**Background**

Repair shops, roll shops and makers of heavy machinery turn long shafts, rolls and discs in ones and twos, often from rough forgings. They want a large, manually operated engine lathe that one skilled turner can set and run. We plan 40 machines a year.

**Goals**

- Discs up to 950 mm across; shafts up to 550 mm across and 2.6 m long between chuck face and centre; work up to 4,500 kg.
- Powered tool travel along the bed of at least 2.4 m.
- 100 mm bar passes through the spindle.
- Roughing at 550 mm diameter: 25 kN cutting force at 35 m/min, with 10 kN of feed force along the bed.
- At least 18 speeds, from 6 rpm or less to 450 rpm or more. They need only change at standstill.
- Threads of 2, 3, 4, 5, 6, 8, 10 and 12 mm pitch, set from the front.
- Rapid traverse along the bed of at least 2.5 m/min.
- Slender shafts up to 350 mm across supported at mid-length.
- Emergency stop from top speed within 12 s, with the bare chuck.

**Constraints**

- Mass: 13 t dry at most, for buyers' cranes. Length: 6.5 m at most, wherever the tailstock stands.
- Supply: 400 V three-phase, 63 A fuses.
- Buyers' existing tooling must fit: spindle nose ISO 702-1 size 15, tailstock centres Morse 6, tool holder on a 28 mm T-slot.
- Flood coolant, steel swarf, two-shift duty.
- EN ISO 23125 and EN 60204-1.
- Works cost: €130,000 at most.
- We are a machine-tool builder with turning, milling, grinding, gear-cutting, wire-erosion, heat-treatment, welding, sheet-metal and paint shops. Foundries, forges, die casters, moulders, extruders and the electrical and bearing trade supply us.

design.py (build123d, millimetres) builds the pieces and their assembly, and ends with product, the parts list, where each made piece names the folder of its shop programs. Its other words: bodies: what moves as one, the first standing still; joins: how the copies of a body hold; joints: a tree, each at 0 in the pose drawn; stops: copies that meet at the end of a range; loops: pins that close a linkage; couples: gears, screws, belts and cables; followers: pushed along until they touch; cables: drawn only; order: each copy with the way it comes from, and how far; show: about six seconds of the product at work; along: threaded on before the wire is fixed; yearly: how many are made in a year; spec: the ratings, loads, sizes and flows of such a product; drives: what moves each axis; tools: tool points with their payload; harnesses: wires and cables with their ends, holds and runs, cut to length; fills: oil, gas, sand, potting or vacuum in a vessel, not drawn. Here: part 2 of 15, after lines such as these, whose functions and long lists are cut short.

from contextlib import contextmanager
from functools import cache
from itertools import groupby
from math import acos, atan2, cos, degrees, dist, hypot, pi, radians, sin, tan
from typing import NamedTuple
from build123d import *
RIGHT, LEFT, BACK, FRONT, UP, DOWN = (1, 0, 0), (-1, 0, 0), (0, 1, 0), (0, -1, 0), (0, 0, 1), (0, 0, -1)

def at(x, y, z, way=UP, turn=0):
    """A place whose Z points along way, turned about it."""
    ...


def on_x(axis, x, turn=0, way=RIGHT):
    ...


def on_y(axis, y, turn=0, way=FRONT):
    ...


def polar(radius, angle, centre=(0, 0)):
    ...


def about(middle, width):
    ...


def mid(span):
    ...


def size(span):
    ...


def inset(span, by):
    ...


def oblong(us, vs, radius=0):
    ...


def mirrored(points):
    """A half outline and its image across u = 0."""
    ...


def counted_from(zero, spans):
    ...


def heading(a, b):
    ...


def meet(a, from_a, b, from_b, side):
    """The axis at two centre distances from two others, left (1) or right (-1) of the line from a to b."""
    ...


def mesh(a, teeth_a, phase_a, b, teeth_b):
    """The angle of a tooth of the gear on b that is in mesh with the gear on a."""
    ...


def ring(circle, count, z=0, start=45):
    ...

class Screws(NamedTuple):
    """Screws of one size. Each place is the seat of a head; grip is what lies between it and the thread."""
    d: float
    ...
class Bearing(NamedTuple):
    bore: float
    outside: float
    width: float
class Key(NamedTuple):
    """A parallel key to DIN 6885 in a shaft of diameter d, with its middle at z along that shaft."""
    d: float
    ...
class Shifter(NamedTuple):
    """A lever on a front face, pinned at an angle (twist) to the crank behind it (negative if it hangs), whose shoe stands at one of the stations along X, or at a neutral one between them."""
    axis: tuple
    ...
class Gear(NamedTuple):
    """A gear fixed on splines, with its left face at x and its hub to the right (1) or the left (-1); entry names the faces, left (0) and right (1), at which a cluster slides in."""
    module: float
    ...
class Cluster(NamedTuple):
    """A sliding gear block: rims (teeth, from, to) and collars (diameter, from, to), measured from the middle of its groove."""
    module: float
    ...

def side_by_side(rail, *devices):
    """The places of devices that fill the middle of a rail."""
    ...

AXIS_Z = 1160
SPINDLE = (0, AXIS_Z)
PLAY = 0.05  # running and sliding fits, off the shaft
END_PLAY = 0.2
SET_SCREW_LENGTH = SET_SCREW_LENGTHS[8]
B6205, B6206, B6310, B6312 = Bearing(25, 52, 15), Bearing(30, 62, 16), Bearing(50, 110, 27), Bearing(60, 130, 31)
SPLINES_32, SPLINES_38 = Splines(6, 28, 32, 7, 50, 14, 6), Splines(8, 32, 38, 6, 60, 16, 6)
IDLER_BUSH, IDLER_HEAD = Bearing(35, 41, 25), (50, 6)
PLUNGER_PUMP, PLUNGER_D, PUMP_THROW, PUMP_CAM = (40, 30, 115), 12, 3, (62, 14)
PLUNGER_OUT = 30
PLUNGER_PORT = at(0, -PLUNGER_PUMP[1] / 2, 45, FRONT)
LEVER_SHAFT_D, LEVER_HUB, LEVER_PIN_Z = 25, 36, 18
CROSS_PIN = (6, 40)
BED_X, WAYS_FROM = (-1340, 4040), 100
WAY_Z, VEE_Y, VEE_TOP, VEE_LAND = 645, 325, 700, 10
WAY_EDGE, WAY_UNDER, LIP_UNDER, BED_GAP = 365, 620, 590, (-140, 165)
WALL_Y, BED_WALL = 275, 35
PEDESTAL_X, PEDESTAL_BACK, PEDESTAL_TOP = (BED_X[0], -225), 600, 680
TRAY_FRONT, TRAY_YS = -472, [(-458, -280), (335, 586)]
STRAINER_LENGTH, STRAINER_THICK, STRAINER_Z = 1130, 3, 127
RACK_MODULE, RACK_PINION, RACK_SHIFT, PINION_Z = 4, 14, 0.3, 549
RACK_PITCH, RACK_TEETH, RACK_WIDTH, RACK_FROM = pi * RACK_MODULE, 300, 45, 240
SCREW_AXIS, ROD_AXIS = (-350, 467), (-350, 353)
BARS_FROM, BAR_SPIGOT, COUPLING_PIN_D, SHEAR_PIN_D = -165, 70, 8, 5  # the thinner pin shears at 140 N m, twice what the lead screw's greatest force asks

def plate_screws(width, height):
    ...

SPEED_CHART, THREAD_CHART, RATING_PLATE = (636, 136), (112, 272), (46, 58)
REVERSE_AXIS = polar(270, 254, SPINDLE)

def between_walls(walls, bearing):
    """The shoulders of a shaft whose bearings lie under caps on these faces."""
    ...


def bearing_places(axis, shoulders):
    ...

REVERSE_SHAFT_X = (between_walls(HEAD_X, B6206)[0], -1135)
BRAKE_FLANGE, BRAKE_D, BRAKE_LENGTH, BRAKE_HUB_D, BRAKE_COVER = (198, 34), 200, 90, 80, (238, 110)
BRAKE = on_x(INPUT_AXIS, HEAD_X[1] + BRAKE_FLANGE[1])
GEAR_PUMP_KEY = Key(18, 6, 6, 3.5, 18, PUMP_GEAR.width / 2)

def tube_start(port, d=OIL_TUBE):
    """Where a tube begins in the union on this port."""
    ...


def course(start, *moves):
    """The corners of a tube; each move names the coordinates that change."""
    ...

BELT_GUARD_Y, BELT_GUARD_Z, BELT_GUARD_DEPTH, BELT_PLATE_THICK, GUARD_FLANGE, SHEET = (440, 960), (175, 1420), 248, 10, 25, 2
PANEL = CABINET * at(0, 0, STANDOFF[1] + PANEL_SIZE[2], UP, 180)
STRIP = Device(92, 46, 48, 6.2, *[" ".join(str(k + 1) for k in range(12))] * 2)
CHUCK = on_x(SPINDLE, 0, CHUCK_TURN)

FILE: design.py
DOG, DOG_SIZE = CHUCK * Rot(0, 0, 225) * Pos(395, 0, 0), (85, 48, 14)

# ---------------------------------------------------------------- Sizes: feed box and change gears

FEED_X, FEED_Y, FEED_Z = (BED_X[0], -240), (-620, -WALL_Y), (218, PEDESTAL_TOP)
FEED_FACE, FEED_COVER_TOP, FEED_WALL, FEED_END_WALL = -640, 625, 24, 30
FEED_BOX, FEED_COVER = Pos(FEED_X[1], *SCREW_AXIS), Pos(mid(FEED_X), FEED_Y[0], FEED_Z[0])
FEED_BOLTS = Screws(16, 55, 20, [at(x, -WALL_Y - 20, z, FRONT) for x in (-1260, -1010, -620, -320) for z in (285, 585)])
FEED_COVER_SCREWS = Screws(10, 25, 9, [at(mid(FEED_X) + 260 * k, FEED_Y[0] - 9, z, FRONT) for k in range(-2, 3) for z in inset((FEED_Z[0], FEED_COVER_TOP), 13)])
FEED_GLASS = at(-587, FEED_FACE, 272, FRONT)
FEED_DOWELS = [at(x, -WALL_Y + 16, 450, FRONT) for x in inset(FEED_X, 15)]
FEED_FLOOR = FEED_Z[0] + FEED_WALL + 2
INDEX_PLATE = (110, 26)
INDEX_PLATES = [at(x, FEED_FACE, z, FRONT, turn) for x, z, turn in ((-660, 562, 0), (-545, 562, 0), (-744, 435, 90), (-351, 540, 90), (-400, 295, 0))]
INDEX_SCREWS = plate_screws(*INDEX_PLATE).on(*INDEX_PLATES)

# 2 x 3 x 2 x 2 steps on two lines of shafts: pitches of 1 to 22.5, feeds of 0.16 to 3.7 a turn
FEED_MODULE = 2.5
UPPER_AXIS = (SCREW_AXIS[0] - 90, SCREW_AXIS[1] + 67.5)
LOWER_AXIS = meet(UPPER_AXIS, 112.5, ROD_AXIS, 125, -1)
FEED_SPACER = Bearing(44, B6205.outside - PLAY, 4)
FEED_WEBS = [about(x, 2 * B6205.width + FEED_SPACER.width) for x in (-1135, -888, -720)]
FEED_WEB_FACES = [inset(web, 1.5) for web in FEED_WEBS]  # the bearings stand proud, so that no shoulder rubs on a web
FEED_ENDS = between_walls(FEED_X, B6205)
FEED_INPUT_X, CONE_SHAFT_X, SELECTOR_SHAFT_X = (FEED_ENDS[0], FEED_WEBS[0][0]), (FEED_WEBS[0][1], FEED_WEBS[2][0]), (FEED_WEBS[2][1], FEED_ENDS[1])
PITCH_SHAFT_X, MULTIPLIER_SHAFT_X = (FEED_ENDS[0], FEED_WEBS[1][0]), (FEED_WEBS[1][1], FEED_ENDS[1])
FEED_CRANK_Y, FEED_TWIST = -579, 8
SERIES_SHIFTER = Shifter((-1239, 378), FEED_FACE, FEED_TWIST, 75, FEED_CRANK_Y, (-17, 17), -17)
PITCH_SHIFTER = Shifter((-975, 465), FEED_FACE, FEED_TWIST + 180, -75, FEED_CRANK_Y, (-34, 0, 34), 0)
DOUBLING_SHIFTER = Shifter((-817, 465), FEED_FACE, FEED_TWIST, -75, FEED_CRANK_Y, (-17, 17), -17)
MULTIPLIER_SHIFTER = Shifter((-614, 483), FEED_FACE, FEED_TWIST + 180, -75, FEED_CRANK_Y, (-17, 17), -17)
SCREW_SHIFTER = Shifter((-437, 483), FEED_FACE, FEED_TWIST - 90, 75, FEED_CRANK_Y, (-10, 10), 10)
ROD_SHIFTER = Shifter((-523, 388), FEED_FACE, 38, -75, -477, (-10, 10), -10)
FEED_SHIFTERS = [SERIES_SHIFTER, PITCH_SHIFTER, DOUBLING_SHIFTER, MULTIPLIER_SHIFTER, SCREW_SHIFTER, ROD_SHIFTER]
SERIES_CLUSTER = Cluster(FEED_MODULE, [(45, -28, -12), (40, 12, 28)], [], 46, SPLINES_32, LOWER_AXIS, SERIES_SHIFTER)
PITCH_CLUSTER = Cluster(FEED_MODULE, [(36, -68, -52), (54, -28, -12), (45, 12, 28)], [], 46, SPLINES_32, LOWER_AXIS, PITCH_SHIFTER)
DOUBLING_CLUSTER = Cluster(FEED_MODULE, [(45, -28, -12), (60, 12, 28)], [], 46, SPLINES_32, LOWER_AXIS, DOUBLING_SHIFTER)
MULTIPLIER_CLUSTER = Cluster(FEED_MODULE, [(30, -28, -12), (60, 12, 28)], [], 46, SPLINES_32, LOWER_AXIS, MULTIPLIER_SHIFTER)
SCREW_CLUSTER = Cluster(FEED_MODULE, [(45, 12, 28)], [(104, -20, -12)], 74, SPLINES_32, UPPER_AXIS, SCREW_SHIFTER)
ROD_CLUSTER = Cluster(FEED_MODULE, [(50, 27, 43)], [(100, -20, -12), (100, 12, 27)], 50, SPLINES_32, ROD_AXIS, ROD_SHIFTER)
SERIES_GEARS = [SERIES_CLUSTER.mate(k, k, UPPER_AXIS, SPLINES_32) for k in range(2)]
PITCH_GEARS = [PITCH_CLUSTER.mate(k, k, UPPER_AXIS, SPLINES_32, -1) for k in range(3)]
DOUBLING_GEARS = [DOUBLING_CLUSTER.mate(k, k, UPPER_AXIS, SPLINES_32) for k in range(2)]
MULTIPLIER_GEARS = [MULTIPLIER_CLUSTER.mate(k, k, UPPER_AXIS, SPLINES_32) for k in range(2)]
SCREW_GEAR, ROD_IDLER = SCREW_CLUSTER.mate(0, 1, SCREW_AXIS, SPLINES_32), ROD_CLUSTER.mate(0, 1, LOWER_AXIS)
FEED_GEAR_45 = DOUBLING_GEARS[0]._replace(phase=6.1, entry=(0, 1))  # one gear serves in four places
ROD_DRIVER = ROD_IDLER._replace(teeth=40, axis=UPPER_AXIS, phase=mesh(LOWER_AXIS, ROD_IDLER.teeth, ROD_IDLER.phase, UPPER_AXIS, 40), splines=SPLINES_32, hub=-1, entry=())
ROD_IDLER_BUSH, ROD_IDLER_RING = Bearing(40, 46, 16), Bearing(38, 56, 8)
ROD_IDLER_HUB = ROD_IDLER._replace(x=ROD_IDLER.x - PLAY, width=ROD_IDLER.width + 2 * PLAY, phase=0, splines=SPLINES_32)
OUTPUT_END = (24, BARS_FROM - 2 - FEED_ENDS[1] - B6205.width)
FEED_BLIND_CAPS = [*bearing_places(LOWER_AXIS, FEED_X), on_x(UPPER_AXIS, FEED_X[1])]
FEED_OPEN_CAPS = [on_x(UPPER_AXIS, FEED_X[0], way=LEFT), on_x(SCREW_AXIS, FEED_X[1]), on_x(ROD_AXIS, FEED_X[1])]

# A plunger pump lifts oil from the floor to drip tubes over the gears
FEED_ECCENTRIC = Gear(0, 0, PUMP_CAM[1], LOWER_AXIS, FEED_WEBS[0][1] + 19, 0, SPLINES_32, -1)
FEED_PUMP = Pos(FEED_ECCENTRIC.x + PUMP_CAM[1] / 2, LOWER_AXIS[0], LOWER_AXIS[1] + PUMP_THROW - PUMP_CAM[0] / 2 - PLUNGER_OUT - PLUNGER_PUMP[2])
DRIP_AXIS, WEB_OPENING = (UPPER_AXIS[0], 630), 32
DRIP_TEE = Pos(FEED_PUMP.position.X, *DRIP_AXIS)
RISER_LINE = course(tube_start(FEED_PUMP * PLUNGER_PORT), dict(y=-545), dict(z=DRIP_AXIS[1]), dict(y=tube_start(DRIP_TEE * at(0, 0, 0, FRONT)).Y))
SHORT_DRIP_LINE, LONG_DRIP_LINE = [course(tube_start(DRIP_TEE * at(0, 0, 0, way)), dict(x=gear.x + gear.width / 2)) for way, gear in ((LEFT, SERIES_GEARS[0]), (RIGHT, SCREW_GEAR))]
SHORT_DRIP_JETS, LONG_DRIP_JETS = [[gear.x + gear.width / 2 for gear in gears] for gears in (SERIES_GEARS[1:], [*PITCH_GEARS[1:], *DOUBLING_GEARS, *MULTIPLIER_GEARS, ROD_DRIVER])]
FEED_PLUGS = [on_x(DRIP_AXIS, FEED_X[1]), on_x((-560, FEED_FLOOR + 12), FEED_X[1])]  # filler, drain

# Change gears 40 : 127 : 80 on a quadrant. With the spare ones, 35 : 80 gives the pitches 1.75, 3.5 and 7; 35 : 63 gives 20;
# and 40 : 63 gives 20, 16, 10, 8, 5, 4 and 2 threads an inch
CHANGE_MODULE, CHANGE_TEETH, QUADRANT_THICK, CHANGE_BORE = 3, (40, 127, 80), 25, 24
SPARE_TEETH, CHANGE_HUB = (35, 63), (50, 30)
CHANGE_X = (BED_X[0] - QUADRANT_THICK - IDLER_BUSH.width, BED_X[0] - QUADRANT_THICK)
CHANGE_AXIS = meet(REVERSE_AXIS, CHANGE_MODULE * sum(CHANGE_TEETH[:2]) / 2, UPPER_AXIS, CHANGE_MODULE * sum(CHANGE_TEETH[1:]) / 2, 1)
CHANGE_PHASES = [mesh(CHANGE_AXIS, CHANGE_TEETH[1], 0, axis, count) for axis, count in ((REVERSE_AXIS, CHANGE_TEETH[0]), (UPPER_AXIS, CHANGE_TEETH[2]))]
CHANGE_END = CHANGE_X[0] - CHANGE_HUB[1]
CHANGE_KEYS = [Key(CHANGE_BORE, 8, 7, 4, 45, mid((CHANGE_END, CHANGE_X[1])) - shoulder) for shoulder in (REVERSE_SHAFT_X[0], FEED_INPUT_X[0])]
CHANGE_STUD, QUADRANT = on_x(CHANGE_AXIS, CHANGE_X[1], way=LEFT), Pos(BED_X[0], *UPPER_AXIS)
QUADRANT_R, QUADRANT_ANGLE = 290, -25
FIXTURE_HOLE, QUADRANT_HOLES = 6.6, [polar(r, heading(UPPER_AXIS, CHANGE_AXIS), UPPER_AXIS) for r in (90, 240)]
SPARE_STUD = on_x(polar(CHANGE_MODULE * (CHANGE_TEETH[1] + SPARE_TEETH[-1]) / 2, heading(UPPER_AXIS, CHANGE_AXIS), UPPER_AXIS), CHANGE_X[1], way=LEFT)  # the idler's place for the gear of 63
SPARE_AXIS, CHANGE_LENGTH = (-60, 350), CHANGE_X[1] - CHANGE_END
SPARE_GEARS = [on_x(SPARE_AXIS, BED_X[0] - size(CHANGE_X) - CHANGE_LENGTH * k) for k in range(len(SPARE_TEETH))]
SPARE_WASHER = on_x(SPARE_AXIS, BED_X[0] - CHANGE_LENGTH * len(SPARE_TEETH), way=LEFT)
SPARE_BOLT = Screws(20, 200, 168, [on_x(SPARE_AXIS, BED_X[0] - 168, way=LEFT)])
QUADRANT_BOLT = Screws(20, 50, QUADRANT_THICK + 3, [on_x(polar(QUADRANT_R, QUADRANT_ANGLE, UPPER_AXIS), CHANGE_X[1] - 3, way=LEFT)])

# Their hood
HOOD_OUTLINE = [(-635, 240, 14), (-635, 900, 80), (-335, 1045, 50), (120, 975, 30), (120, 240, 14)]
HOOD_ROOM = [(-627, 248, 6), (-627, 895, 72), (-334, 1036, 42), (112, 968, 22), (112, 248, 6)]
HOOD_WINDOW = [(-595, 280, 20), (-595, 640, 20), (-420, 640, 20), (-340, 675, 20), (-288, 675), (-255, 790, 20), (-255, 990, 20), (80, 945, 20), (80, 280, 20)]
HOOD_FRAME_X, HOOD_X, HOOD_WALL = (BED_X[0] - 12, BED_X[0]), (-1535, BED_X[0] - 12), 8
HOOD_AXIS, HOOD_HINGE_ZS, HOOD_LUG = (HOOD_X[1] - 2, 142), (360, 800), (26, 30)
HOOD = Pos(*HOOD_AXIS, HOOD_HINGE_ZS[0])
HOOD_PINS, HOOD_LIFT = [at(*HOOD_AXIS, z + out * HOOD_LUG[1], way) for z, out, way in zip(HOOD_HINGE_ZS, (-1, 1), (UP, DOWN))], 0.3  # the hood's lugs lie between the frame's
HOOD_FRAME_SCREWS = Screws(8, 20, 3, [at(BED_X[0] - 3, y, z, LEFT) for y, z in ((-560, 260), (-520, 660), (-272, 900), (99, 860), (99, 300))])
HOOD_KNOB = at(-1378, HOOD_OUTLINE[0][0], 518, FRONT)
HOOD_MAGNET, HOOD_SWITCH_SIZE, HOOD_SWITCH_GAP = (20, 7), (26, 36, 13), 3
# The head of a screw, put from below through the hood's wall into a lug of the frame, holds the hood shut: the gears have run out before a key has opened it
HOOD_CATCH, HOOD_SCREW_TURNS = (28, 20), 25  # the lug's width and height
HOOD_SCREW = Screws(10, 25, 0, [at(HOOD_X[1] - 20, -480, HOOD_ROOM[0][1] + 2, DOWN)])
HOOD_SWITCH = at(HOOD_X[1], -611, 760, LEFT)
HOOD_ACTUATOR = HOOD_SWITCH * at(0, 0, HOOD_SWITCH_SIZE[2] + HOOD_SWITCH_GAP + HOOD_MAGNET[1], DOWN)
HOOD_SWITCH_SCREWS = Screws(4, 8, 2, [Pos(0, y, 2) for y in about(0, 22)])
AMMETER, AMMETER_CUTOUT, PILOT_LAMP = at(BED_X[0], -440, 828, RIGHT), 68, at(BED_X[0], -440, 912, RIGHT)
INCH_BUTTON = at(BED_X[0], -535, 790, RIGHT)  # the motor creeps while it is held, and rolls the gears into mesh
HOOD_TIES = [at(HOOD_X[1], y, z, LEFT, turn) for y, z, turn in ((96, 560, 90), (96, 810, 90), (-30, 976, 8), (-220, 1003, 8))]
AMMETER_SCREWS = Screws(4, 8, 2, [Pos(x, x, 2) for x in about(0, 77)])

# ---------------------------------------------------------------- Sizes: saddle and slides

SADDLE_X, SADDLE_Y, SADDLE_Z = (1127, 1980), (-690, 560), (665, 750)
CARRIAGE_TRAVEL, CROSS_TRAVEL, TOP_TRAVEL = [-1000, 1700], [-100, 500], [-160, 80]
CROSS_X, BRIDGE_WIDTH, WING_Y = 1490, 390, 275
CROSS_AXIS = (CROSS_X, 752)
SADDLE = Pos(CROSS_X, 0, SADDLE_Z[1])
KEEPER_SIZE, KEEPER_Y = (200, 86, 25), 392
KEEPERS = [at(x, side * KEEPER_Y, WAY_UNDER - PLAY, UP, 90 + 90 * side) for side in (-1, 1) for x in inset(SADDLE_X, 110)]
KEEPER_SCREWS = Screws(16, 35, 8, [at(x, 0, -8, DOWN) for x in (-70, 0, 70)])
# The carriage's lock: a screw from above tips a shoe on its heel, and the toe clamps the front way from below
CARRIAGE_LOCK, LOCK_SHOE, LOCK_SHOE_RELIEF = Pos(1742, -387, WAY_UNDER - PLAY), (50, (-27.5, 42), 30), ((-17, 24), 1)
CARRIAGE_LOCK_SCREW = Screws(16, 100, 72, [Pos(0, 0, 72)])
BUFFER, STOP_BLOCK, STOP_BLOCK_Z = (25, 15), (110, 86), (556, 617)
# A tongue on the block trips the switch 30 before the buffer is met, and its flat underside presses the plunger no more than 4 of its 6
STOP_TONGUE, STOP_RAMP, LIMIT_PRESSED = (170, 18), 8, 4
STOP_BLOCKS = [Pos(keeper.position.X + end + side * (KEEPER_SIZE[0] / 2 + BUFFER[1] + STOP_BLOCK[0] / 2), WALL_Y, STOP_BLOCK_Z[0]) for keeper, end, side in zip(KEEPERS[2:], CARRIAGE_TRAVEL, (-1, 1))]
STOP_BLOCK_SCREWS = Screws(12, 55, 33, [at(x, 33, 25, BACK) for x in about(0, 44)])
BUFFER_SEATS = [at(side * STOP_BLOCK[0] / 2, 70, 49, way) for side, way in ((1, RIGHT), (-1, LEFT))]
WIPERS = [at(x, y, VEE_TOP, way, 0 if way == RIGHT else 180) for x, way in zip(SADDLE_X, (LEFT, RIGHT)) for y in (-VEE_Y, VEE_Y)]
WIPER_SCREWS = Screws(6, 20, 8, [Pos(x, -6, 8) for x in (-26, 26)])
DOVETAIL_ANGLE = 55
CROSS_DOVETAIL, TOP_DOVETAIL, GIB_THICK = (135, 45), (78, 30), 20  # half width at the top, height
CROSS_SLIDE_Y, CROSS_SLIDE_WIDTH, CROSS_SLIDE_HIGH = (-560, 68), 370, 80
GIB_LENGTH, CROSS_GIB_YS, TOP_GIB_XS = 480, (-450, -200, -40), (-285, -75, 135)
CROSS_GIB_SCREWS = Screws(8, 25, 9, [Pos(CROSS_DOVETAIL[0] + GIB_THICK / 2, y, CROSS_DOVETAIL[1] + 10) for y in CROSS_GIB_YS])
CROSS_GIB_SETTERS = [at(CROSS_DOVETAIL[0] + GIB_THICK + SET_SCREW_LENGTH, y, 16, RIGHT) for y in CROSS_GIB_YS]
# The hand pump on the apron feeds the roots of both vees and both flats of the cross slide through drilled galleries
GALLERY_D, GALLERY_AXIS, RISER_Y, BRANCH_Y, BRANCH_REACH = 7, (CROSS_X - 20, VEE_TOP + 11), SADDLE_Y[0] + 15, -45, 170
OIL_HOLE_D = 3.5
APRON_BRANCH = (-425, GALLERY_AXIS[1] - 5)  # a third gallery lies over the apron's back wall
GALLERY_PLUGS = [on_y(GALLERY_AXIS, SADDLE_Y[0]), at(CROSS_X - BRIDGE_WIDTH / 2, BRANCH_Y, GALLERY_AXIS[1], LEFT), on_x(APRON_BRANCH, SADDLE_X[0], way=LEFT)]
DIAL_TICK = (2, 0.25, 9)  # cutter, depth, length
HAND_TICKS, CROSS_TICKS, TOP_TICKS = 68, 100, 50
CROSS_CRANK_HUB, TOP_CRANK_HUB = (50, 22), (CROSS_PIN[1], 16)
CROSS_THREAD_SPAN, TOP_THREAD_SPAN = (0, 730), (-473, -150)
CROSS_THREAD, CROSS_NUT_SIZE, CROSS_PINION = (40, 10), (66, 100, 72), 18  # Tr 40 x 10, left hand
CROSS_NUT = SADDLE * Pos(0, 0, CROSS_DOVETAIL[1] + 1)
CROSS_NUT_SCREWS = Screws(12, 35, 20, [Pos(0, y, 20) for y in (-28, 28)])
CROSS_SCREW_END = CROSS_TRAVEL[1] + CROSS_NUT_SIZE[1] / 2
CROSS_DIAL_Y, CROSS_CRANK_Y, CROSS_CRANK, SLIDE_NECK = (-905, -850), -959, 93, 30
CROSS_BRACKET = on_y(CROSS_AXIS, SADDLE_Y[0])
# A thrust bearing lies in each end of a slide screw's bracket; two nuts, locked on each other inside the dial, take up the end play
SLIDE_THRUST, SLIDE_LOCK_NUT, SLIDE_NUT_PITCH, CROSS_DIAL_SEAT = Bearing(SLIDE_NECK, 47, 11), Bearing(SLIDE_NECK, 45, 7), 1.5, 28
CROSS_NUT_THREAD = (CROSS_SCREW_END - CROSS_DIAL_Y[1] - 1, CROSS_SCREW_END - CROSS_DIAL_Y[1] + 2 * SLIDE_LOCK_NUT.width + 1)
CROSS_BRACKET_SCREWS = Screws(8, 25, 11, ring(84, 4, 11))
SLIDE_WIPER_SCREWS = Screws(6, 10, 4, [at(x, CROSS_SLIDE_Y[0] - 4, 60, FRONT) for x in (-168, -56, 56, 168)])
CHIP_COVER_Z, CHIP_COVER_END = 50, 530
CHIP_COVER_SCREWS = Screws(6, 10, SHEET, [at(x, CROSS_SLIDE_Y[1] + SHEET, 68, BACK) for x in (-150, 0, 150)])
SCALE_Y, SCALE_Z, SCALE_THICK = (-720, 265), (40, 72), 22
SCALE_SCREWS = Screws(5, 30, SCALE_THICK, [at(CROSS_SLIDE_WIDTH / 2 + SCALE_THICK, y, 64, RIGHT) for y in inset(CROSS_SLIDE_Y, 30)])
READER_SCREWS = Screws(5, 30, 14, [at(BRIDGE_WIDTH / 2 + 14, y, -15, RIGHT) for y in (-25, 25)])
SCALE_COVER_Z, SCALE_COVER_LAP = CROSS_SLIDE_HIGH - 5, 17  # the cover and its screws lie in a rebate, under the swing over the slide
SCALE_COVER_SCREWS = Screws(4, 8, SHEET, [Pos(CROSS_SLIDE_WIDTH / 2 - 8, y, SCALE_COVER_Z + SHEET) for y in (-500, -180, 10)])

# Swivel and top slide, along their own X
SWIVEL_CENTRE, SWIVEL_ANGLE, SWIVEL_D, SWIVEL_PILOT, SWIVEL_FLANGE = (0, -325), 30, 330, (80, 14), 26
SWIVEL = SADDLE * at(*SWIVEL_CENTRE, CROSS_SLIDE_HIGH, UP, SWIVEL_ANGLE)
SWIVEL_SLOT_R, SWIVEL_SLOT, SWIVEL_BOLT_ANGLES = 143, (14, 23, 13, 23), (-105, -75, 75, 105)  # T-slot 14
SWIVEL_TICKS, SWIVEL_TICK = [Pos(polar((SWIVEL_D + DIAL_TICK[0]) / 2 - DIAL_TICK[1], angle)) for angle in range(-130, -49, 5)], 8
SWIVEL_BOLTS = Screws(12, 63, SWIVEL_SLOT[2] + SWIVEL_FLANGE, [Rot(0, 0, angle) * at(SWIVEL_SLOT_R, 0, -SWIVEL_SLOT[2], DOWN) for angle in SWIVEL_BOLT_ANGLES])
SWIVEL_ENTRY_D = 32
TOP_X, TOP_WIDTH, TOP_SEAT, TOP_HIGH, TOOL_BLOCK = (-371, 220), 234, 112, 75, (-108, 154)
TOP_SLIDE = SWIVEL * Pos(0, 0, TOP_SEAT)
TOOL_SLOT = (28, 46, 28, 48)  # T-slot 28
TOP_SCREW_Z, TOP_THREAD, TOP_NUT_SIZE, TOP_NUT_X = -17, (28, 5), (50, 70, 70), -60  # Tr 28 x 5, left hand
TOP_NUT = Pos(TOP_NUT_X, 0, TOP_DOVETAIL[1] + 1) * Rot(0, 0, 90)
TOP_NUT_SCREWS = Screws(10, 55, 32, [Pos(0, y, 32) for y in (-18, 18)])
CROSS_OILER, TOP_OILER = Pos(0, 0, CROSS_SLIDE_HIGH), Pos(TOP_NUT_X, 0, TOP_HIGH)  # each feeds the nut under it
TOP_GIB_SCREWS = Screws(8, 25, 9, [Pos(x, -TOP_DOVETAIL[0] - GIB_THICK / 2, TOP_DOVETAIL[1] + 10) for x in TOP_GIB_XS])
TOP_GIB_SETTERS = [at(x, -TOP_DOVETAIL[0] - GIB_THICK - SET_SCREW_LENGTH, 12, FRONT) for x in TOP_GIB_XS]
TOP_BRACKET, TOP_BRACKET_LENGTH, TOP_DIAL_LENGTH, TOP_CRANK_Z, TOP_CRANK, TOP_JOURNAL, TOP_DIAL_SEAT = at(TOP_X[1], 0, TOP_SCREW_Z, RIGHT), 82, 36, 153, 55, 20, 18
TOP_BRACKET_SCREWS, TOP_BRACKET_SPAN = Screws(8, 25, 11, ring(72, 4, 11)), (0, TOP_BRACKET_LENGTH - PLAY)
TOP_NUT_THREAD = (TOP_BRACKET_LENGTH - 1, TOP_BRACKET_LENGTH + 2 * SLIDE_LOCK_NUT.width + 1)


def in_both_ends(span):
    return [Pos(0, 0, span[0]), at(0, 0, span[1], DOWN)]


def nut_on_nut(nut):
    return [Pos(0, 0, nut.width * k) * Rot(0, 0, 45 * k) for k in range(2)]


# ---------------------------------------------------------------- Sizes: apron

APRON_Y, APRON_Z, APRON_WALL, APRON_FRONT_WALL, APRON_STEP = (SADDLE_Y[0], -415), (215, SADDLE_Z[0]), 20, 25, (1765, SADDLE_Y[0] + 7)
APRON = Pos(CROSS_X, APRON_Y[0], APRON_Z[1])
APRON_ROOM = (APRON_Y[0] + APRON_FRONT_WALL, APRON_Y[1] - APRON_WALL)
APRON_BOLTS = Screws(16, 100, 68, [Pos(x, y, SADDLE_Z[0] + 68) for x in inset(SADDLE_X, 32) for y in inset(APRON_Y, 36)])
APRON_MODULE, APRON_GEAR_WIDTH, LONG_PLANE, CROSS_PLANE = 3, 22, -546.5, -571.5  # rear faces of the gears
CROSS_BRACKET_SPAN = (SADDLE_Y[0] - (CROSS_PLANE - APRON_GEAR_WIDTH - 6) + PLAY, SADDLE_Y[0] - CROSS_DIAL_Y[1] - PLAY)
BULL_TEETH, LONG_TEETH, CROSS_TEETH, SADDLE_TEETH, HAND_TEETH = 72, 38, 55, 38, (28, 52, 32)
PINION_AXIS, HAND_AXIS, NUT_AXIS = (1567, PINION_Z), (1294, 459), (1810, SCREW_AXIS[1])
WHEEL_AXIS = (PINION_AXIS[0] + 99, PINION_Z - 132)
IDLER_AXES = [polar(APRON_MODULE * sum(HAND_TEETH[:2]) / 2, 80, HAND_AXIS)]
IDLER_AXES.append(meet(IDLER_AXES[0], APRON_MODULE * sum(HAND_TEETH[1:]) / 2, PINION_AXIS, APRON_MODULE * (HAND_TEETH[2] + BULL_TEETH) / 2, -1))
SADDLE_AXIS = meet(PINION_AXIS, APRON_MODULE * (CROSS_TEETH + SADDLE_TEETH) / 2, CROSS_AXIS, APRON_MODULE * (SADDLE_TEETH + CROSS_PINION) / 2, -1)
PINION_PHASE = (90 - degrees((RACK_FROM + RACK_PITCH / 2 - PINION_AXIS[0]) / (RACK_MODULE * RACK_PINION / 2))) % (360 / RACK_PINION)
LONG_PHASE, CROSS_PHASE = mesh(PINION_AXIS, BULL_TEETH, PINION_PHASE, WHEEL_AXIS, LONG_TEETH), mesh(CROSS_AXIS, CROSS_PINION, 0, SADDLE_AXIS, SADDLE_TEETH)
CROSS_IDLER_PHASE = mesh(SADDLE_AXIS, SADDLE_TEETH, CROSS_PHASE, PINION_AXIS, CROSS_TEETH)
CROSS_CLUTCH_PHASE = mesh(PINION_AXIS, CROSS_TEETH, CROSS_IDLER_PHASE, WHEEL_AXIS, CROSS_TEETH)
INNER_PHASE = mesh(PINION_AXIS, BULL_TEETH, PINION_PHASE, IDLER_AXES[1], HAND_TEETH[2])
OUTER_PHASE = mesh(IDLER_AXES[1], HAND_TEETH[2], INNER_PHASE, IDLER_AXES[0], HAND_TEETH[1])
HAND_PHASE = mesh(IDLER_AXES[0], HAND_TEETH[1], OUTER_PHASE, HAND_AXIS, HAND_TEETH[0])
BUSH_LEAD = (IDLER_BUSH.width - APRON_GEAR_WIDTH) / 2
PINION_Y, PINION_BOSS_Y, PINION_BUSH = -WALL_Y - 3, -340, Bearing(45, 53, 100)
PINION_SHAFT = on_y(PINION_AXIS, PINION_Y, PINION_PHASE)
PINION_KEY = Key(38, 10, 8, 5.5, 20, PINION_Y - LONG_PLANE + APRON_GEAR_WIDTH / 2)
WHEEL_SHAFT_Y, SHIM = between_walls(APRON_Y, B6206), Bearing(30, 40, 2)
APRON_CAPS = [on_y(PINION_AXIS, APRON_Y[0]), on_y(WHEEL_AXIS, APRON_Y[0]), on_y(WHEEL_AXIS, APRON_Y[1], way=BACK)]
AXLE_SEAT, AXLE_TIP, AXLE_HEAD = (44, 120), (25, 25), (76, 9)
AXLES = [on_y(IDLER_AXES[0], APRON_Y[0]), on_y(IDLER_AXES[1], LONG_PLANE + BUSH_LEAD + AXLE_SEAT[1], way=BACK)]
SADDLE_AXLE, SADDLE_AXLE_HEAD = (IDLER_BUSH.bore, 160), (40, 30)
SADDLE_GEAR_D, SADDLE_GEAR_ROOM = 128, (CROSS_PLANE - APRON_GEAR_WIDTH - BUSH_LEAD - END_PLAY, CROSS_PLANE + BUSH_LEAD)
CLUTCH_D, CLUTCH_LENGTH, CLUTCH_SPIGOT, CLUTCH_SLEEVE = 110, 80, 62, 50
CLUTCHES = [on_y(WHEEL_AXIS, CROSS_PLANE + BUSH_LEAD, way=way) for way in (BACK, FRONT)]
WORM_MODULE, WORM_D, WORM_TURNS, WHEEL_TEETH, WHEEL_WIDTH = 4, 48, 6, 38, 36
WORM_LEAD = pi * WORM_MODULE
WORM_AXIS = (ROD_AXIS[0] - 114.5, WHEEL_AXIS[1] - (WORM_D + WORM_MODULE * WHEEL_TEETH) / 2)
WORM_SHAFT_X, WORM_CAP = (1570, between_walls(SADDLE_X, B6206)[1]), on_x(WORM_AXIS, SADDLE_X[1])
WORM_BLOCK, WORM_BLOCK_SIZE = Pos(WORM_SHAFT_X[0], *WORM_AXIS), (34, 124)
WORM_BLOCK_SCREWS = Screws(12, 35, APRON_WALL, [at(WORM_SHAFT_X[0] - WORM_BLOCK_SIZE[0] / 2, APRON_Y[1], z, BACK) for z in about(WORM_AXIS[1], 94)])
ROD_TEETH, RAPID_TEETH, RAPID_GEAR_X, ROD_EARS_X = 40, 35, 1937, (1890, SADDLE_X[1])
# A third clutch frees the feed rod during rapid traverse and while the half nuts are closed
ROD_CLUTCH, ROD_GEAR_X = on_x(WORM_AXIS, RAPID_GEAR_X, way=LEFT), RAPID_GEAR_X - BUSH_LEAD - APRON_GEAR_WIDTH
ROD_CLUTCH_X, ROD_CLUTCH_ROOM = (RAPID_GEAR_X - CLUTCH_LENGTH, RAPID_GEAR_X), 132
# The rod gear runs in a closed pocket of the oil bath; the oil stands at the glass, 20 over the worm's lowest tooth and as far under the feed rod
ROD_CASE, ROD_CASE_OUTLINE = Pos(ROD_GEAR_X + APRON_GEAR_WIDTH / 2, ROD_AXIS[0] + 65, ROD_AXIS[1]), mirrored([(34, -78, 6), (34, 38, 6), (20, 38, 4), (20, 72, 4)])
ROD_CASE_WINDOW = oblong(about(0, APRON_GEAR_WIDTH + 2 * END_PLAY), about(0, ROD_CLUTCH_ROOM))
ROD_COVER_SCREWS = Screws(6, 10, SHEET, [at(x, SHEET, z, BACK) for x in about(0, 48) for z in (-66, 26)])
APRON_GLASS = at(SADDLE_X[0], -475, 309, LEFT)
WORM_SPLINES = inset(counted_from(WORM_SHAFT_X[0], [ROD_CLUTCH_X])[0], 5)
WORM_KEY = Key(32, 10, 8, 5, 20, RAPID_GEAR_X + APRON_GEAR_WIDTH / 2 - WORM_SHAFT_X[0])
RAPID_AXIS = (WORM_AXIS[0] - APRON_MODULE * (ROD_TEETH + RAPID_TEETH) / 2, WORM_AXIS[1])

# The rapid motor comes off with its flange and its pinion
RAPID_FLANGE, RAPID_FLANGE_SIZE, RAPID_FLANGE_SPIGOT = on_x(RAPID_AXIS, SADDLE_X[1]), (120, 194, 8), (114, 4)
SLIP_HUB_D, SLIP_HUB_SPIGOT, SLIP_HUB_LENGTH = 63, 40, 44  # the pinion sits on a hub that slips at the same 16 kN when a slide runs onto its stop
RAPID_FLANGE_SCREWS = Screws(8, 20, RAPID_FLANGE_SIZE[2], [Pos(x, y, RAPID_FLANGE_SIZE[2]) for x in about(0, 80) for y in about(0, 168)])
RAPID_MOTOR, RAPID_SPIGOT, RAPID_SHAFT = RAPID_FLANGE * Pos(0, 0, RAPID_FLANGE_SIZE[2]), 80, (19, 40)  # IEC 80 B14
RAPID_PHASE, ROD_PHASE = [mesh(WORM_AXIS, ROD_TEETH, 0, axis, count) for axis, count in ((RAPID_AXIS, RAPID_TEETH), (ROD_AXIS, ROD_TEETH))]
RAPID_KEY = GEAR_PUMP_KEY._replace(d=RAPID_SHAFT[0], z=-29)
RAPID_SCREWS = Screws(6, 20, 12, [place * at(0, 0, -12, DOWN) for place in ring(100, 4)])
HAND_BRACKET, HAND_SHAFT, HAND_SPIGOT, HAND_SHAFT_D = on_y(HAND_AXIS, APRON_Y[0]), on_y(HAND_AXIS, LONG_PLANE, HAND_PHASE), 94, 30
HAND_BRACKET_SCREWS = Screws(8, 20, 6, ring(124, 3, 6, 30))
HAND_DIAL_Y, HANDWHEEL_D, HANDWHEEL_HUB = (-775, -705), 345, 50
HANDWHEEL_RIM, HANDWHEEL_RIM_Z, HANDWHEEL_WEB, SPOKE_WIDTHS = 26, (30, 62), (34, 48), (36, 19)
HANDWHEEL_KEY = Key(28, 8, 7, 4, 45, HANDWHEEL_HUB / 2 - 0.5)
HANDWHEEL = on_y(HAND_AXIS, HAND_DIAL_Y[0], -4)
OIL_PUMP, OIL_PUMP_SCREWS = at(1485, APRON_Y[0], 428, FRONT), Screws(6, 20, 12, ring(92, 3, 12, 90))
OIL_STEM, OIL_STROKE, OIL_PUMP_NOSE = 12, 12, 38  # a push on the knob lifts 3 cm3 up the riser
NUT_LEVER, NUT_CAM_R, NUT_STROKE, NUT_CAM = on_y(NUT_AXIS, APRON_STEP[1], 53), 42, 14, (104, 12)
# The nuts' pins run in two straight slots of the cam. Closed, the cam stands past its dead centre, so that the thread's spreading force holds it on its stop
NUT_PIN_Y, NUT_DEAD_CENTRE, NUT_PAST_CENTRE = NUT_CAM_R - NUT_STROKE, degrees(acos(1 - NUT_STROKE / NUT_CAM_R)), 4
NUT_SWING = NUT_DEAD_CENTRE + NUT_PAST_CENTRE
NUT_SLOTS = [[polar(hypot(NUT_PIN_Y, along), turn + NUT_DEAD_CENTRE - degrees(atan2(along, NUT_PIN_Y))) for along in (32, -3)] for turn in (90, 270)]
NUT_LENGTH, NUT_FLANGE, NUT_SPAN, NUT_PIN = 120, (140, 15), (18, 55), (12, 40)
NUT_FRAMES = [on_y(NUT_AXIS, APRON_Y[1], turn, BACK) for turn in (180, 0)]
NUT_GUIDE_X, NUT_GUIDE_DOWEL = 81, (12, 40)
NUT_GUIDE_SCREWS = Screws(8, 25, 12, [Pos(NUT_GUIDE_X, y, 12) for y in (-56, 0, 56)])
NUT_GUIDE_DOWELS = [Pos(NUT_GUIDE_X, y, -15) for y in about(0, 56)]  # they take the threading thrust
# Holes down the apron's back wall lead the pump's oil into the pinion's bush, and through the closed upper half nut onto the lead screw
NUT_OIL_HOLE, NUT_OIL_D = Pos(54, 28, 0), 5
NUT_OIL_OUTLET = NUT_FRAMES[0] * NUT_OIL_HOLE
APRON_OIL_HOLES = [PINION_AXIS, (NUT_OIL_OUTLET.position.X, NUT_OIL_OUTLET.position.Z - 4)]
SCREW_GUARD_X, SCREW_GUARD_LINE = (915, SADDLE_X[0]), [(-385, 628), (-445, 628), (-522, 551), (-522, 420)]
SCREW_GUARD = Pos(SADDLE_X[0], *SCREW_GUARD_LINE[-1])
SCREW_GUARD_SCREWS = Screws(6, 10, SHEET, [at(SADDLE_X[0] - SHEET, -540, z, LEFT) for z in (445, 515)])
APRON_FILLER = at(SADDLE_X[0], -590, 590, LEFT)
APRON_DRAIN = at(SADDLE_X[0] + 80, mid(APRON_Y), APRON_Z[0], DOWN)
SHIELD_SIZE, SHIELD = (225, 195, 3), Pos(SADDLE_X[1], -588, 436)
SHIELD_SCREWS = Screws(8, 20, SHIELD_SIZE[2], [at(SHIELD_SIZE[2], y, 26, RIGHT) for y in (-60, 60)])
JOYSTICK_BOX, JOYSTICK_SIZE = Pos(SADDLE_X[1], -592, 540), (115, 122, 90)
JOYSTICK = JOYSTICK_BOX * Pos(62, 0, JOYSTICK_SIZE[2] - 14)
FEED_SELECTOR = at(62, -JOYSTICK_SIZE[1] / 2, 35, FRONT)
JOYSTICK_SCREWS = Screws(6, 20, 5, [at(5, y, -10, RIGHT) for y in (-40, 40)])
PENDANT, PENDANT_SIZE = at(1825, SADDLE_Y[0], 714, FRONT), (250, 72, 72)
PENDANT_HOLES = [Pos(x, 0, PENDANT_SIZE[2]) for x in (-85, -38, 9, 62)]
PENDANT_SCREWS = Screws(6, 80, 64, [Pos(x, 0, 64) for x in (-114, 114)])

# Threading dial, swung out of the lead screw
DIAL_TEETH, DIAL_AXIS, DIAL_PIVOT, DIAL_SWING, DIAL_TOP, DIAL_SHAFT_D = 24, (2050, -432), (-490, 712), 5, 738, 20
DIAL_BRACKET = Pos(SADDLE_X[1], *DIAL_PIVOT) * Rot(-DIAL_SWING, 0, 0)
DIAL_SPINDLE = Pos(DIAL_AXIS[0] - SADDLE_X[1], DIAL_AXIS[1] - DIAL_PIVOT[0], DIAL_TOP - DIAL_PIVOT[1])
DIAL_DROP, DIAL_GEAR_WIDTH = DIAL_TOP - SCREW_AXIS[1], 8
DIAL_HEAD, DIAL_STEM_END = 58, DIAL_GEAR_WIDTH / 2 + END_PLAY - DIAL_DROP
DIAL_BOLT, DIAL_STOP = Screws(16, 100, 75, [on_x(DIAL_PIVOT, SADDLE_X[1] + 75)]), at(SADDLE_X[1] - CROSS_PIN[1] + 9, DIAL_PIVOT[0] + 86, DIAL_PIVOT[1], RIGHT)

# Coolant pipe, lamp, readout and cable pipes at the back of the saddle
PIPE_D, PIPE_WALL, PIPE_BEND, PIPE_FOOT = 20, 3, 2, Pos(1875, 462, SADDLE_Z[1])  # the bend's radius in diameters
PIPE_LINE = [(0, 0, 80), (0, 0, 738), (-455, -390, 738)]
NOZZLE = PIPE_FOOT * at(*PIPE_LINE[-1], UP, heading((0, 0), PIPE_LINE[-1]))
PIPE_THREAD, FOOT_D, FOOT_HIGH, COOLANT_BORE = 14, 46, 100, 7
FOOT_PORT = at(0, FOOT_D / 2 - 3, 45, BACK)
NOZZLE_SWIVEL, NOZZLE_LENGTH, NOZZLE_VALVE = Pos(22, 0, -24) * Rot(30, -7, 0), 268, 165
VALVE = NOZZLE_SWIVEL * at(0, 0, -NOZZLE_VALVE, RIGHT)
FOOT_SCREWS = Screws(8, 25, 10, [Pos(x, 0, 10) for x in (-34, 34)])
READOUT_FOOT, READOUT_POST, POST_REACH, READOUT_SIZE = at(1955, 430, SADDLE_Z[1], UP, -90), (35, 710), 100, (175, 70, 225)
POST = READOUT_FOOT * at(0, POST_REACH, FOOT_SCREWS.grip, UP, 90)
READOUT, LAMP_FOOT = POST * at(0, POST_REACH, READOUT_POST[1] + FOOT_SCREWS.grip, DOWN), POST * at(-READOUT_POST[0] / 2, 0, 640, LEFT, 90)
OUTRIGGER, OUTRIGGER_SIZE = Pos(1925, 490, SADDLE_Z[1]), (110, 340, 12)
OUTRIGGER_SCREWS = Screws(12, 35, OUTRIGGER_SIZE[2], [Pos(x, 35, OUTRIGGER_SIZE[2]) for x in (-30, 30)])
STANDPIPE_D, STANDPIPE_LEAN = 28, Rot(7, 7, 0)
STANDPIPES = [OUTRIGGER * Pos(0, 285, OUTRIGGER_SIZE[2]) * STANDPIPE_LEAN * Pos(0, y, 0) for y in (24, -24)]
STANDPIPE_LINES = [[(0, 0, -125), (0, 0, 660), (-15, 115, 660)], [(0, 0, -45), (0, 0, 590), (-130, 170, 590)]]
STANDPIPE_CLAMP = OUTRIGGER * Pos(0, 285, OUTRIGGER_SIZE[2]) * STANDPIPE_LEAN * Pos(0, 0, 415)
CLAMP_HALVES, CLAMP_HALF_THICK = [STANDPIPE_CLAMP * at(0, 0, 0, way) for way in (LEFT, RIGHT)], 22
PUMP_PLATE, PUMP_PLATE_SIZE = Pos(3650, mid(TRAY_YS[1]), STRAINER_Z), (300, size(TRAY_YS[1]) - 2, 8)
PUMP_SCREWS = Screws(8, 20, 8, ring(130, 4, 8))
COOLANT_PUMP, PUMP_DIP = PUMP_PLATE * Pos(0, 0, PUMP_PLATE_SIZE[2]), 88
PUMP_SPOUT, PUMP_GLAND = at(-75, 0, 30, LEFT), at(0, 80, 150, DOWN)
ELBOW_D, ELBOW_BEND, ELBOW_MOUTH = 33, 22, at(46, 0, 26, RIGHT)


def top_elbow(pipe, points):
    """On the upper end of a standpipe, with its mouth downward."""
    return pipe * Location(Plane(points[-1], DOWN, Vector(points[-1]) - Vector(points[-2])))


CABLE_ELBOW, HOSE_ELBOW = [top_elbow(*pair) for pair in zip(STANDPIPES, STANDPIPE_LINES)]
CABLE_FOOT_ELBOW, HOSE_FOOT_ELBOW = [pipe * at(*points[0], DOWN, turn) for pipe, points, turn in zip(STANDPIPES, STANDPIPE_LINES, (90, 200))]
ELBOWS = [CABLE_ELBOW, HOSE_ELBOW, CABLE_FOOT_ELBOW, HOSE_FOOT_ELBOW]

# Electrics on the carriage: a junction box behind the saddle, and a duct from it to a pocket over the apron
JUNCTION, JUNCTION_SIZE, JUNCTION_WALL = at(1665, SADDLE_Y[1], 655, BACK, 180), (260, 180, 90), 6
JUNCTION_SCREWS = Screws(8, 20, JUNCTION_WALL, [Pos(x, 68, JUNCTION_WALL) for x in about(0, 190)])
JUNCTION_LID_SCREWS = Screws(6, 10, 3, [Pos(x, y, JUNCTION_SIZE[2] + 3) for x in about(0, 242) for y in about(0, 162)])
JUNCTION_RAIL_X = 15
JUNCTION_RAIL = Pos(JUNCTION_RAIL_X, 0, 2 * JUNCTION_WALL)
JUNCTION_STRIPS = side_by_side(JUNCTION * JUNCTION_RAIL, STRIP, STRIP)
JUNCTION_INLET = at(-JUNCTION_SIZE[0] / 2, -50, 45, LEFT)
LAMP_OUTLET, READOUT_OUTLET, RIGHT_OUTLET, LEFT_OUTLET = JUNCTION_OUTLETS = [
    *[at(-JUNCTION_SIZE[0] / 2, 56, z, LEFT) for z in (28, 66)], *[at(x, -JUNCTION_SIZE[1] / 2, 40, FRONT) for x in (66, 98)]]
SADDLE_DUCT, SADDLE_POCKET, BUTTON_DUCT = (1625, 726), ((1606, 1900), (-660, -450), 737), (1810, PENDANT.position.Z)
# A hatch over the pocket lets a hand down to the clutches' brushes and the half nut switch
HATCH, HATCH_OPENING, HATCH_RIM = Pos(1825, mid(SADDLE_POCKET[1]), SADDLE_Z[1]), (150, size(SADDLE_POCKET[1])), 16
HATCH_SCREWS = Screws(6, 10, SHEET, [Pos(x, y, SHEET) for x in about(0, HATCH_OPENING[0] + HATCH_RIM) for y in about(0, HATCH_OPENING[1] + HATCH_RIM)])
SADDLE_INDEX_PLATE, CARRIAGE_PLATES = at(1205, SADDLE_Y[0], 700, FRONT), [at(1300, SADDLE_Y[0], 707, FRONT), at(1215, APRON_Y[0], 335, FRONT)]  # oiling plates
SADDLE_PLATE_SCREWS = plate_screws(*INDEX_PLATE)._replace(places=plate_screws(*INDEX_PLATE).on(SADDLE_INDEX_PLATE).places + plate_screws(*RATING_PLATE).on(CARRIAGE_PLATES[0]).places)
APRON_PLATE_SCREWS = plate_screws(*RATING_PLATE).on(CARRIAGE_PLATES[1])
JOYSTICK_DUCT, RAPID_DUCT, RAPID_DUCT_TOP = (JOYSTICK_BOX.position.Y, 585), (1900, -654), 480
APRON_GLAND, RAPID_GLAND = at(*RAPID_DUCT, APRON_Z[0], DOWN), at(-93, -46, 80, FRONT)
SLIP_RING_ZS, SLIP_RING_WIDTH, BRUSH_REACH, BRUSH_ANGLE, BRUSH_STUD = (52, 66), 8, 40, 35, 16
BRACKET_THICK, BRUSH_R = 5, CLUTCH_D / 2 + BRUSH_REACH
BRUSHES = [Pos(WHEEL_AXIS[0], (clutch * Pos(0, 0, mid(SLIP_RING_ZS))).position.Y, WHEEL_AXIS[1]) * Rot(0, 90 - BRUSH_ANGLE, 90) * Pos(0, 0, BRUSH_R) for clutch in CLUTCHES]
BRUSHES.append(Pos(RAPID_GEAR_X - mid(SLIP_RING_ZS), WORM_AXIS[0], WORM_AXIS[1] + BRUSH_R))
BRUSH_BRACKET, BRUSH_SHELF = BRUSHES[2], ((1810, 1865), (APRON_ROOM[0], -580), 28)
BRUSH_BRACKET_SCREWS = Screws(8, 20, BRACKET_THICK, [Pos(1848, y, BRUSH_BRACKET.position.Z + BRACKET_THICK) for y in (-636, -596)])
LIMIT_SIZE, LIMIT_NOSE, LIMIT_PLUNGER, LIMIT_STROKE, CAM_FLAT = (40, 22, 50), 22, 10, 6, (3, 20)
LIMIT_SCREWS = Screws(5, 30, LIMIT_SIZE[1], [at(x, -LIMIT_SIZE[1] / 2, -52, FRONT) for x in about(0, 25)])
LIMIT_LEAD = at(0, 0, -LIMIT_NOSE - LIMIT_SIZE[2], DOWN)
HALF_NUT_SWITCH = at(NUT_AXIS[0], APRON_ROOM[1] - LIMIT_SIZE[1] / 2, NUT_AXIS[1] + LEVER_SHAFT_D / 2 - CAM_FLAT[0], DOWN, 180)
TRAVEL_SWITCHES = [at(x, 340, STOP_BLOCK_Z[0] + LIMIT_PRESSED, UP, turn) for x, turn in zip(inset(SADDLE_X, -BRACKET_THICK - LIMIT_SIZE[1] / 2), (-90, 90))]
LIMIT_SWITCHES = [*TRAVEL_SWITCHES, HALF_NUT_SWITCH]
SWITCH_BRACKETS = [Pos(x, 405, 710) for x in (SADDLE_X[0] - BRACKET_THICK, SADDLE_X[1])]
SWITCH_BRACKET_SCREWS = Screws(8, 20, BRACKET_THICK, [place * at(x, 0, z, way) for place, x, way in zip(SWITCH_BRACKETS, (0, BRACKET_THICK), (LEFT, RIGHT)) for z in about(0, 40)])
LONG_READER_X, LONG_SCALE_SIZE = 1925, (2830, 35, 45)
LONG_SCALE = Pos(LONG_READER_X + mid(CARRIAGE_TRAVEL), WALL_Y, 505)
LONG_SCALE_SCREWS = Screws(5, 30, 18, [at(550 * (k - 2.5), 18, 37, BACK) for k in range(6)])
READER_TAB_Y = WALL_Y + 21
LONG_READER = at(LONG_READER_X, READER_TAB_Y - BRIDGE_WIDTH / 2, LONG_SCALE.position.Z - SCALE_Z[0], UP, 90)
CONDUIT_TIES, PUMP_CABLE_TIES, HOSE_TIES = [[at(x, PEDESTAL_BACK, z, BACK) for x in xs] for xs, z in ((range(0, 1601, 400), 55), (range(0, 3401, 425), 105), ((3050,), 55))]
BED_TIES = [*CONDUIT_TIES, *PUMP_CABLE_TIES, *HOSE_TIES]
SADDLE_TIES = [at(1770, 320, SADDLE_Z[1], UP, 30)]
PANEL_TIES = [PANEL * at(x, y, 0, UP, turn) for x, y, turn in ((210, -255, 0), (345, -165, 90), (345, 160, 90))]
BRAKE_TIES = [BRAKE * Rot(0, 0, 70) * at(BRAKE_COVER[0] / 2, 0, z, RIGHT) for z in (15, 70)]
TIES = [*SADDLE_TIES, *HOOD_TIES, *BED_TIES, *PANEL_TIES, *BRAKE_TIES]

# ---------------------------------------------------------------- Sizes: tailstock

TAIL_X, TAIL_Y, TAIL_JOINT, TAIL_SOLE_TOP = (3036, 3675), (-235, 270), 785, 825
TAIL_TRAVEL, SET_OVER, QUILL_TRAVEL = [-343, 295], 10, [-270, 30]
TAIL_BASE, TAILSTOCK = Pos(mid(TAIL_X), 0, TAIL_JOINT), Pos(mid(TAIL_X), *SPINDLE)
WAY_STOPS = Screws(16, 35, 0, [Pos(TAIL_X[1] + TAIL_TRAVEL[1] + 12, -185, WAY_Z)])
BARREL_X, BARREL_Z, COLUMN_X, COLUMN_WIDTH = (2770, 3630), (1056, 1250), (3130, 3545), 160
# Nose, waist and collar of the barrel: span, half width, bottom, its radius, top, its radius
BARREL = [((BARREL_X[0], 2980), 111, 1060, 60, BARREL_Z[1], 32), ((3020, 3500), 104, BARREL_Z[0], 62, BARREL_Z[1], 28), ((3530, BARREL_X[1]), 113, 1034, 105, 1256, 75)]
TAIL_TONGUE, TAIL_LUG = (3200, 60, 14), (60, 60, 50)
TAIL_BOLT_XS, TAIL_BOLT_Y, CLAMP_SIZE = (3088, 3622), 105, (100, 35)
TAIL_STUDS = Screws(30, 310, 275, [Pos(x, y, LIP_UNDER + 275) for x in TAIL_BOLT_XS for y in (-TAIL_BOLT_Y, TAIL_BOLT_Y)])
SET_OVER_AXIS, SET_OVER_THREAD, SET_OVER_SPAN = (3345, 806), (20, 2.5), about(TAIL_Y[0], 100)
SET_OVER_SOCKET = (17, (6, 16))
SET_COLLAR = Bearing(22, 36, 14)
QUILL_D, QUILL_X, QUILL_SOCKET, QUILL_PIN_X = 120, (2685, 3405), (63.348, 0.05214, 190), 3040  # Morse 6
QUILL_THREAD, QUILL_NUT = (40, 6), (70, 90, 16)  # Tr 40 x 6, left hand
TANG_SLOT, EJECTOR = (19.3, (177, 224)), (30, 2890)  # DIN 228; the screw's nose pushes a shank out as the quill comes home
QUILL, QUILL_END = on_x(SPINDLE, QUILL_X[0]), on_x(SPINDLE, QUILL_X[1])
QUILL_NUT_SCREWS = Screws(8, 25, 7, ring(94, 4, 7))
QUILL_GUIDE = Pos(QUILL_PIN_X, 0, AXIS_Z + QUILL_D / 2 - 6 + 35)
QUILL_KEYWAY = ([QUILL_PIN_X - QUILL_X[0] - end for end in QUILL_TRAVEL[::-1]], QUILL_D / 2 - 7)
LOCK_AXIS, LOCK_D, LOCK_TOP = (2855, 70), 44, 1262
LOCK_LEVER, LOCK_FLOOR, LOCK_TURNS = at(*LOCK_AXIS, LOCK_TOP, UP, -106), -58, 21
LOCK_PIN = Pos(15, 0, LOCK_FLOOR - 10)  # keeps the lower plug from turning
GEAR_CASE_X, GEAR_CASE_D, GEAR_CASE_ROOM, SLOW_TEETH = (BARREL_X[1], 3830), 196, 152, 34
WORM_THROW, WORM_SWING = 9, 60  # the eccentric bush lifts the worm into its wheel
STAR_AXIS = (3693, AXIS_Z - (WORM_D + WORM_MODULE * SLOW_TEETH) / 2 - WORM_THROW)
ECCENTRIC_AXIS, WORM_OFFSET = polar(WORM_THROW, WORM_SWING / 2, STAR_AXIS), polar(-WORM_THROW, WORM_SWING / 2)
GEAR_CASE = on_x(SPINDLE, BARREL_X[1])
GEAR_CASE_SCREWS = Screws(12, 150, 130, [Pos(*polar(87, 90 + side * angle), 130) for side in (-1, 1) for angle in (32, 72, 112)])
THRUST_BEARING, THRUST_X = Bearing(35, 62, 18), 3752
SLOW_WHEEL, SLOW_HUB = on_x(SPINDLE, STAR_AXIS[0]), (72, -WHEEL_WIDTH / 2 - 30)
STAR_BOSS_Y, STAR_SLEEVE_Y, STAR_SLEEVE_D, STAR_HUB_SIZE = (-150, 85), -228, 148, (88, 52)
ECCENTRIC_D, ECCENTRIC_SPAN, STAR_TURN = 78, (-90, STAR_BOSS_Y[0] - STAR_SLEEVE_Y), 24
STAR_SLEEVE, STAR_HUB = on_y(ECCENTRIC_AXIS, STAR_BOSS_Y[0]), on_y(STAR_AXIS, STAR_SLEEVE_Y - END_PLAY, STAR_TURN)
WORM_BUSHES = [Pos(*WORM_OFFSET, z) for z in (ECCENTRIC_SPAN[0], ECCENTRIC_SPAN[1] - IDLER_BUSH.width)]
STAR_SLEEVE_SCREWS = Screws(6, 80, 66, ring(100, 4, 66, -WORM_SWING / 2)[:3])
STAR_SPOKES, SPOKE_SIZE = [Rot(0, 0, 90 * k) * Pos(0, 0, 26) * Rot(0, 77, 0) * Pos(0, 0, 20) for k in range(4)], (18, 138)
SLOW_STEM, SLOW_TIP_R, SLOW_SEAT, SLOW_LEVER_Z = 16, 24, (38, 70), 40
SLOW_NOTCHES = [Pos(0, 0, SLOW_LEVER_Z) * Rot(0, 0, swing) * Rot(90, 0, 0) for swing in (0, -WORM_SWING)]
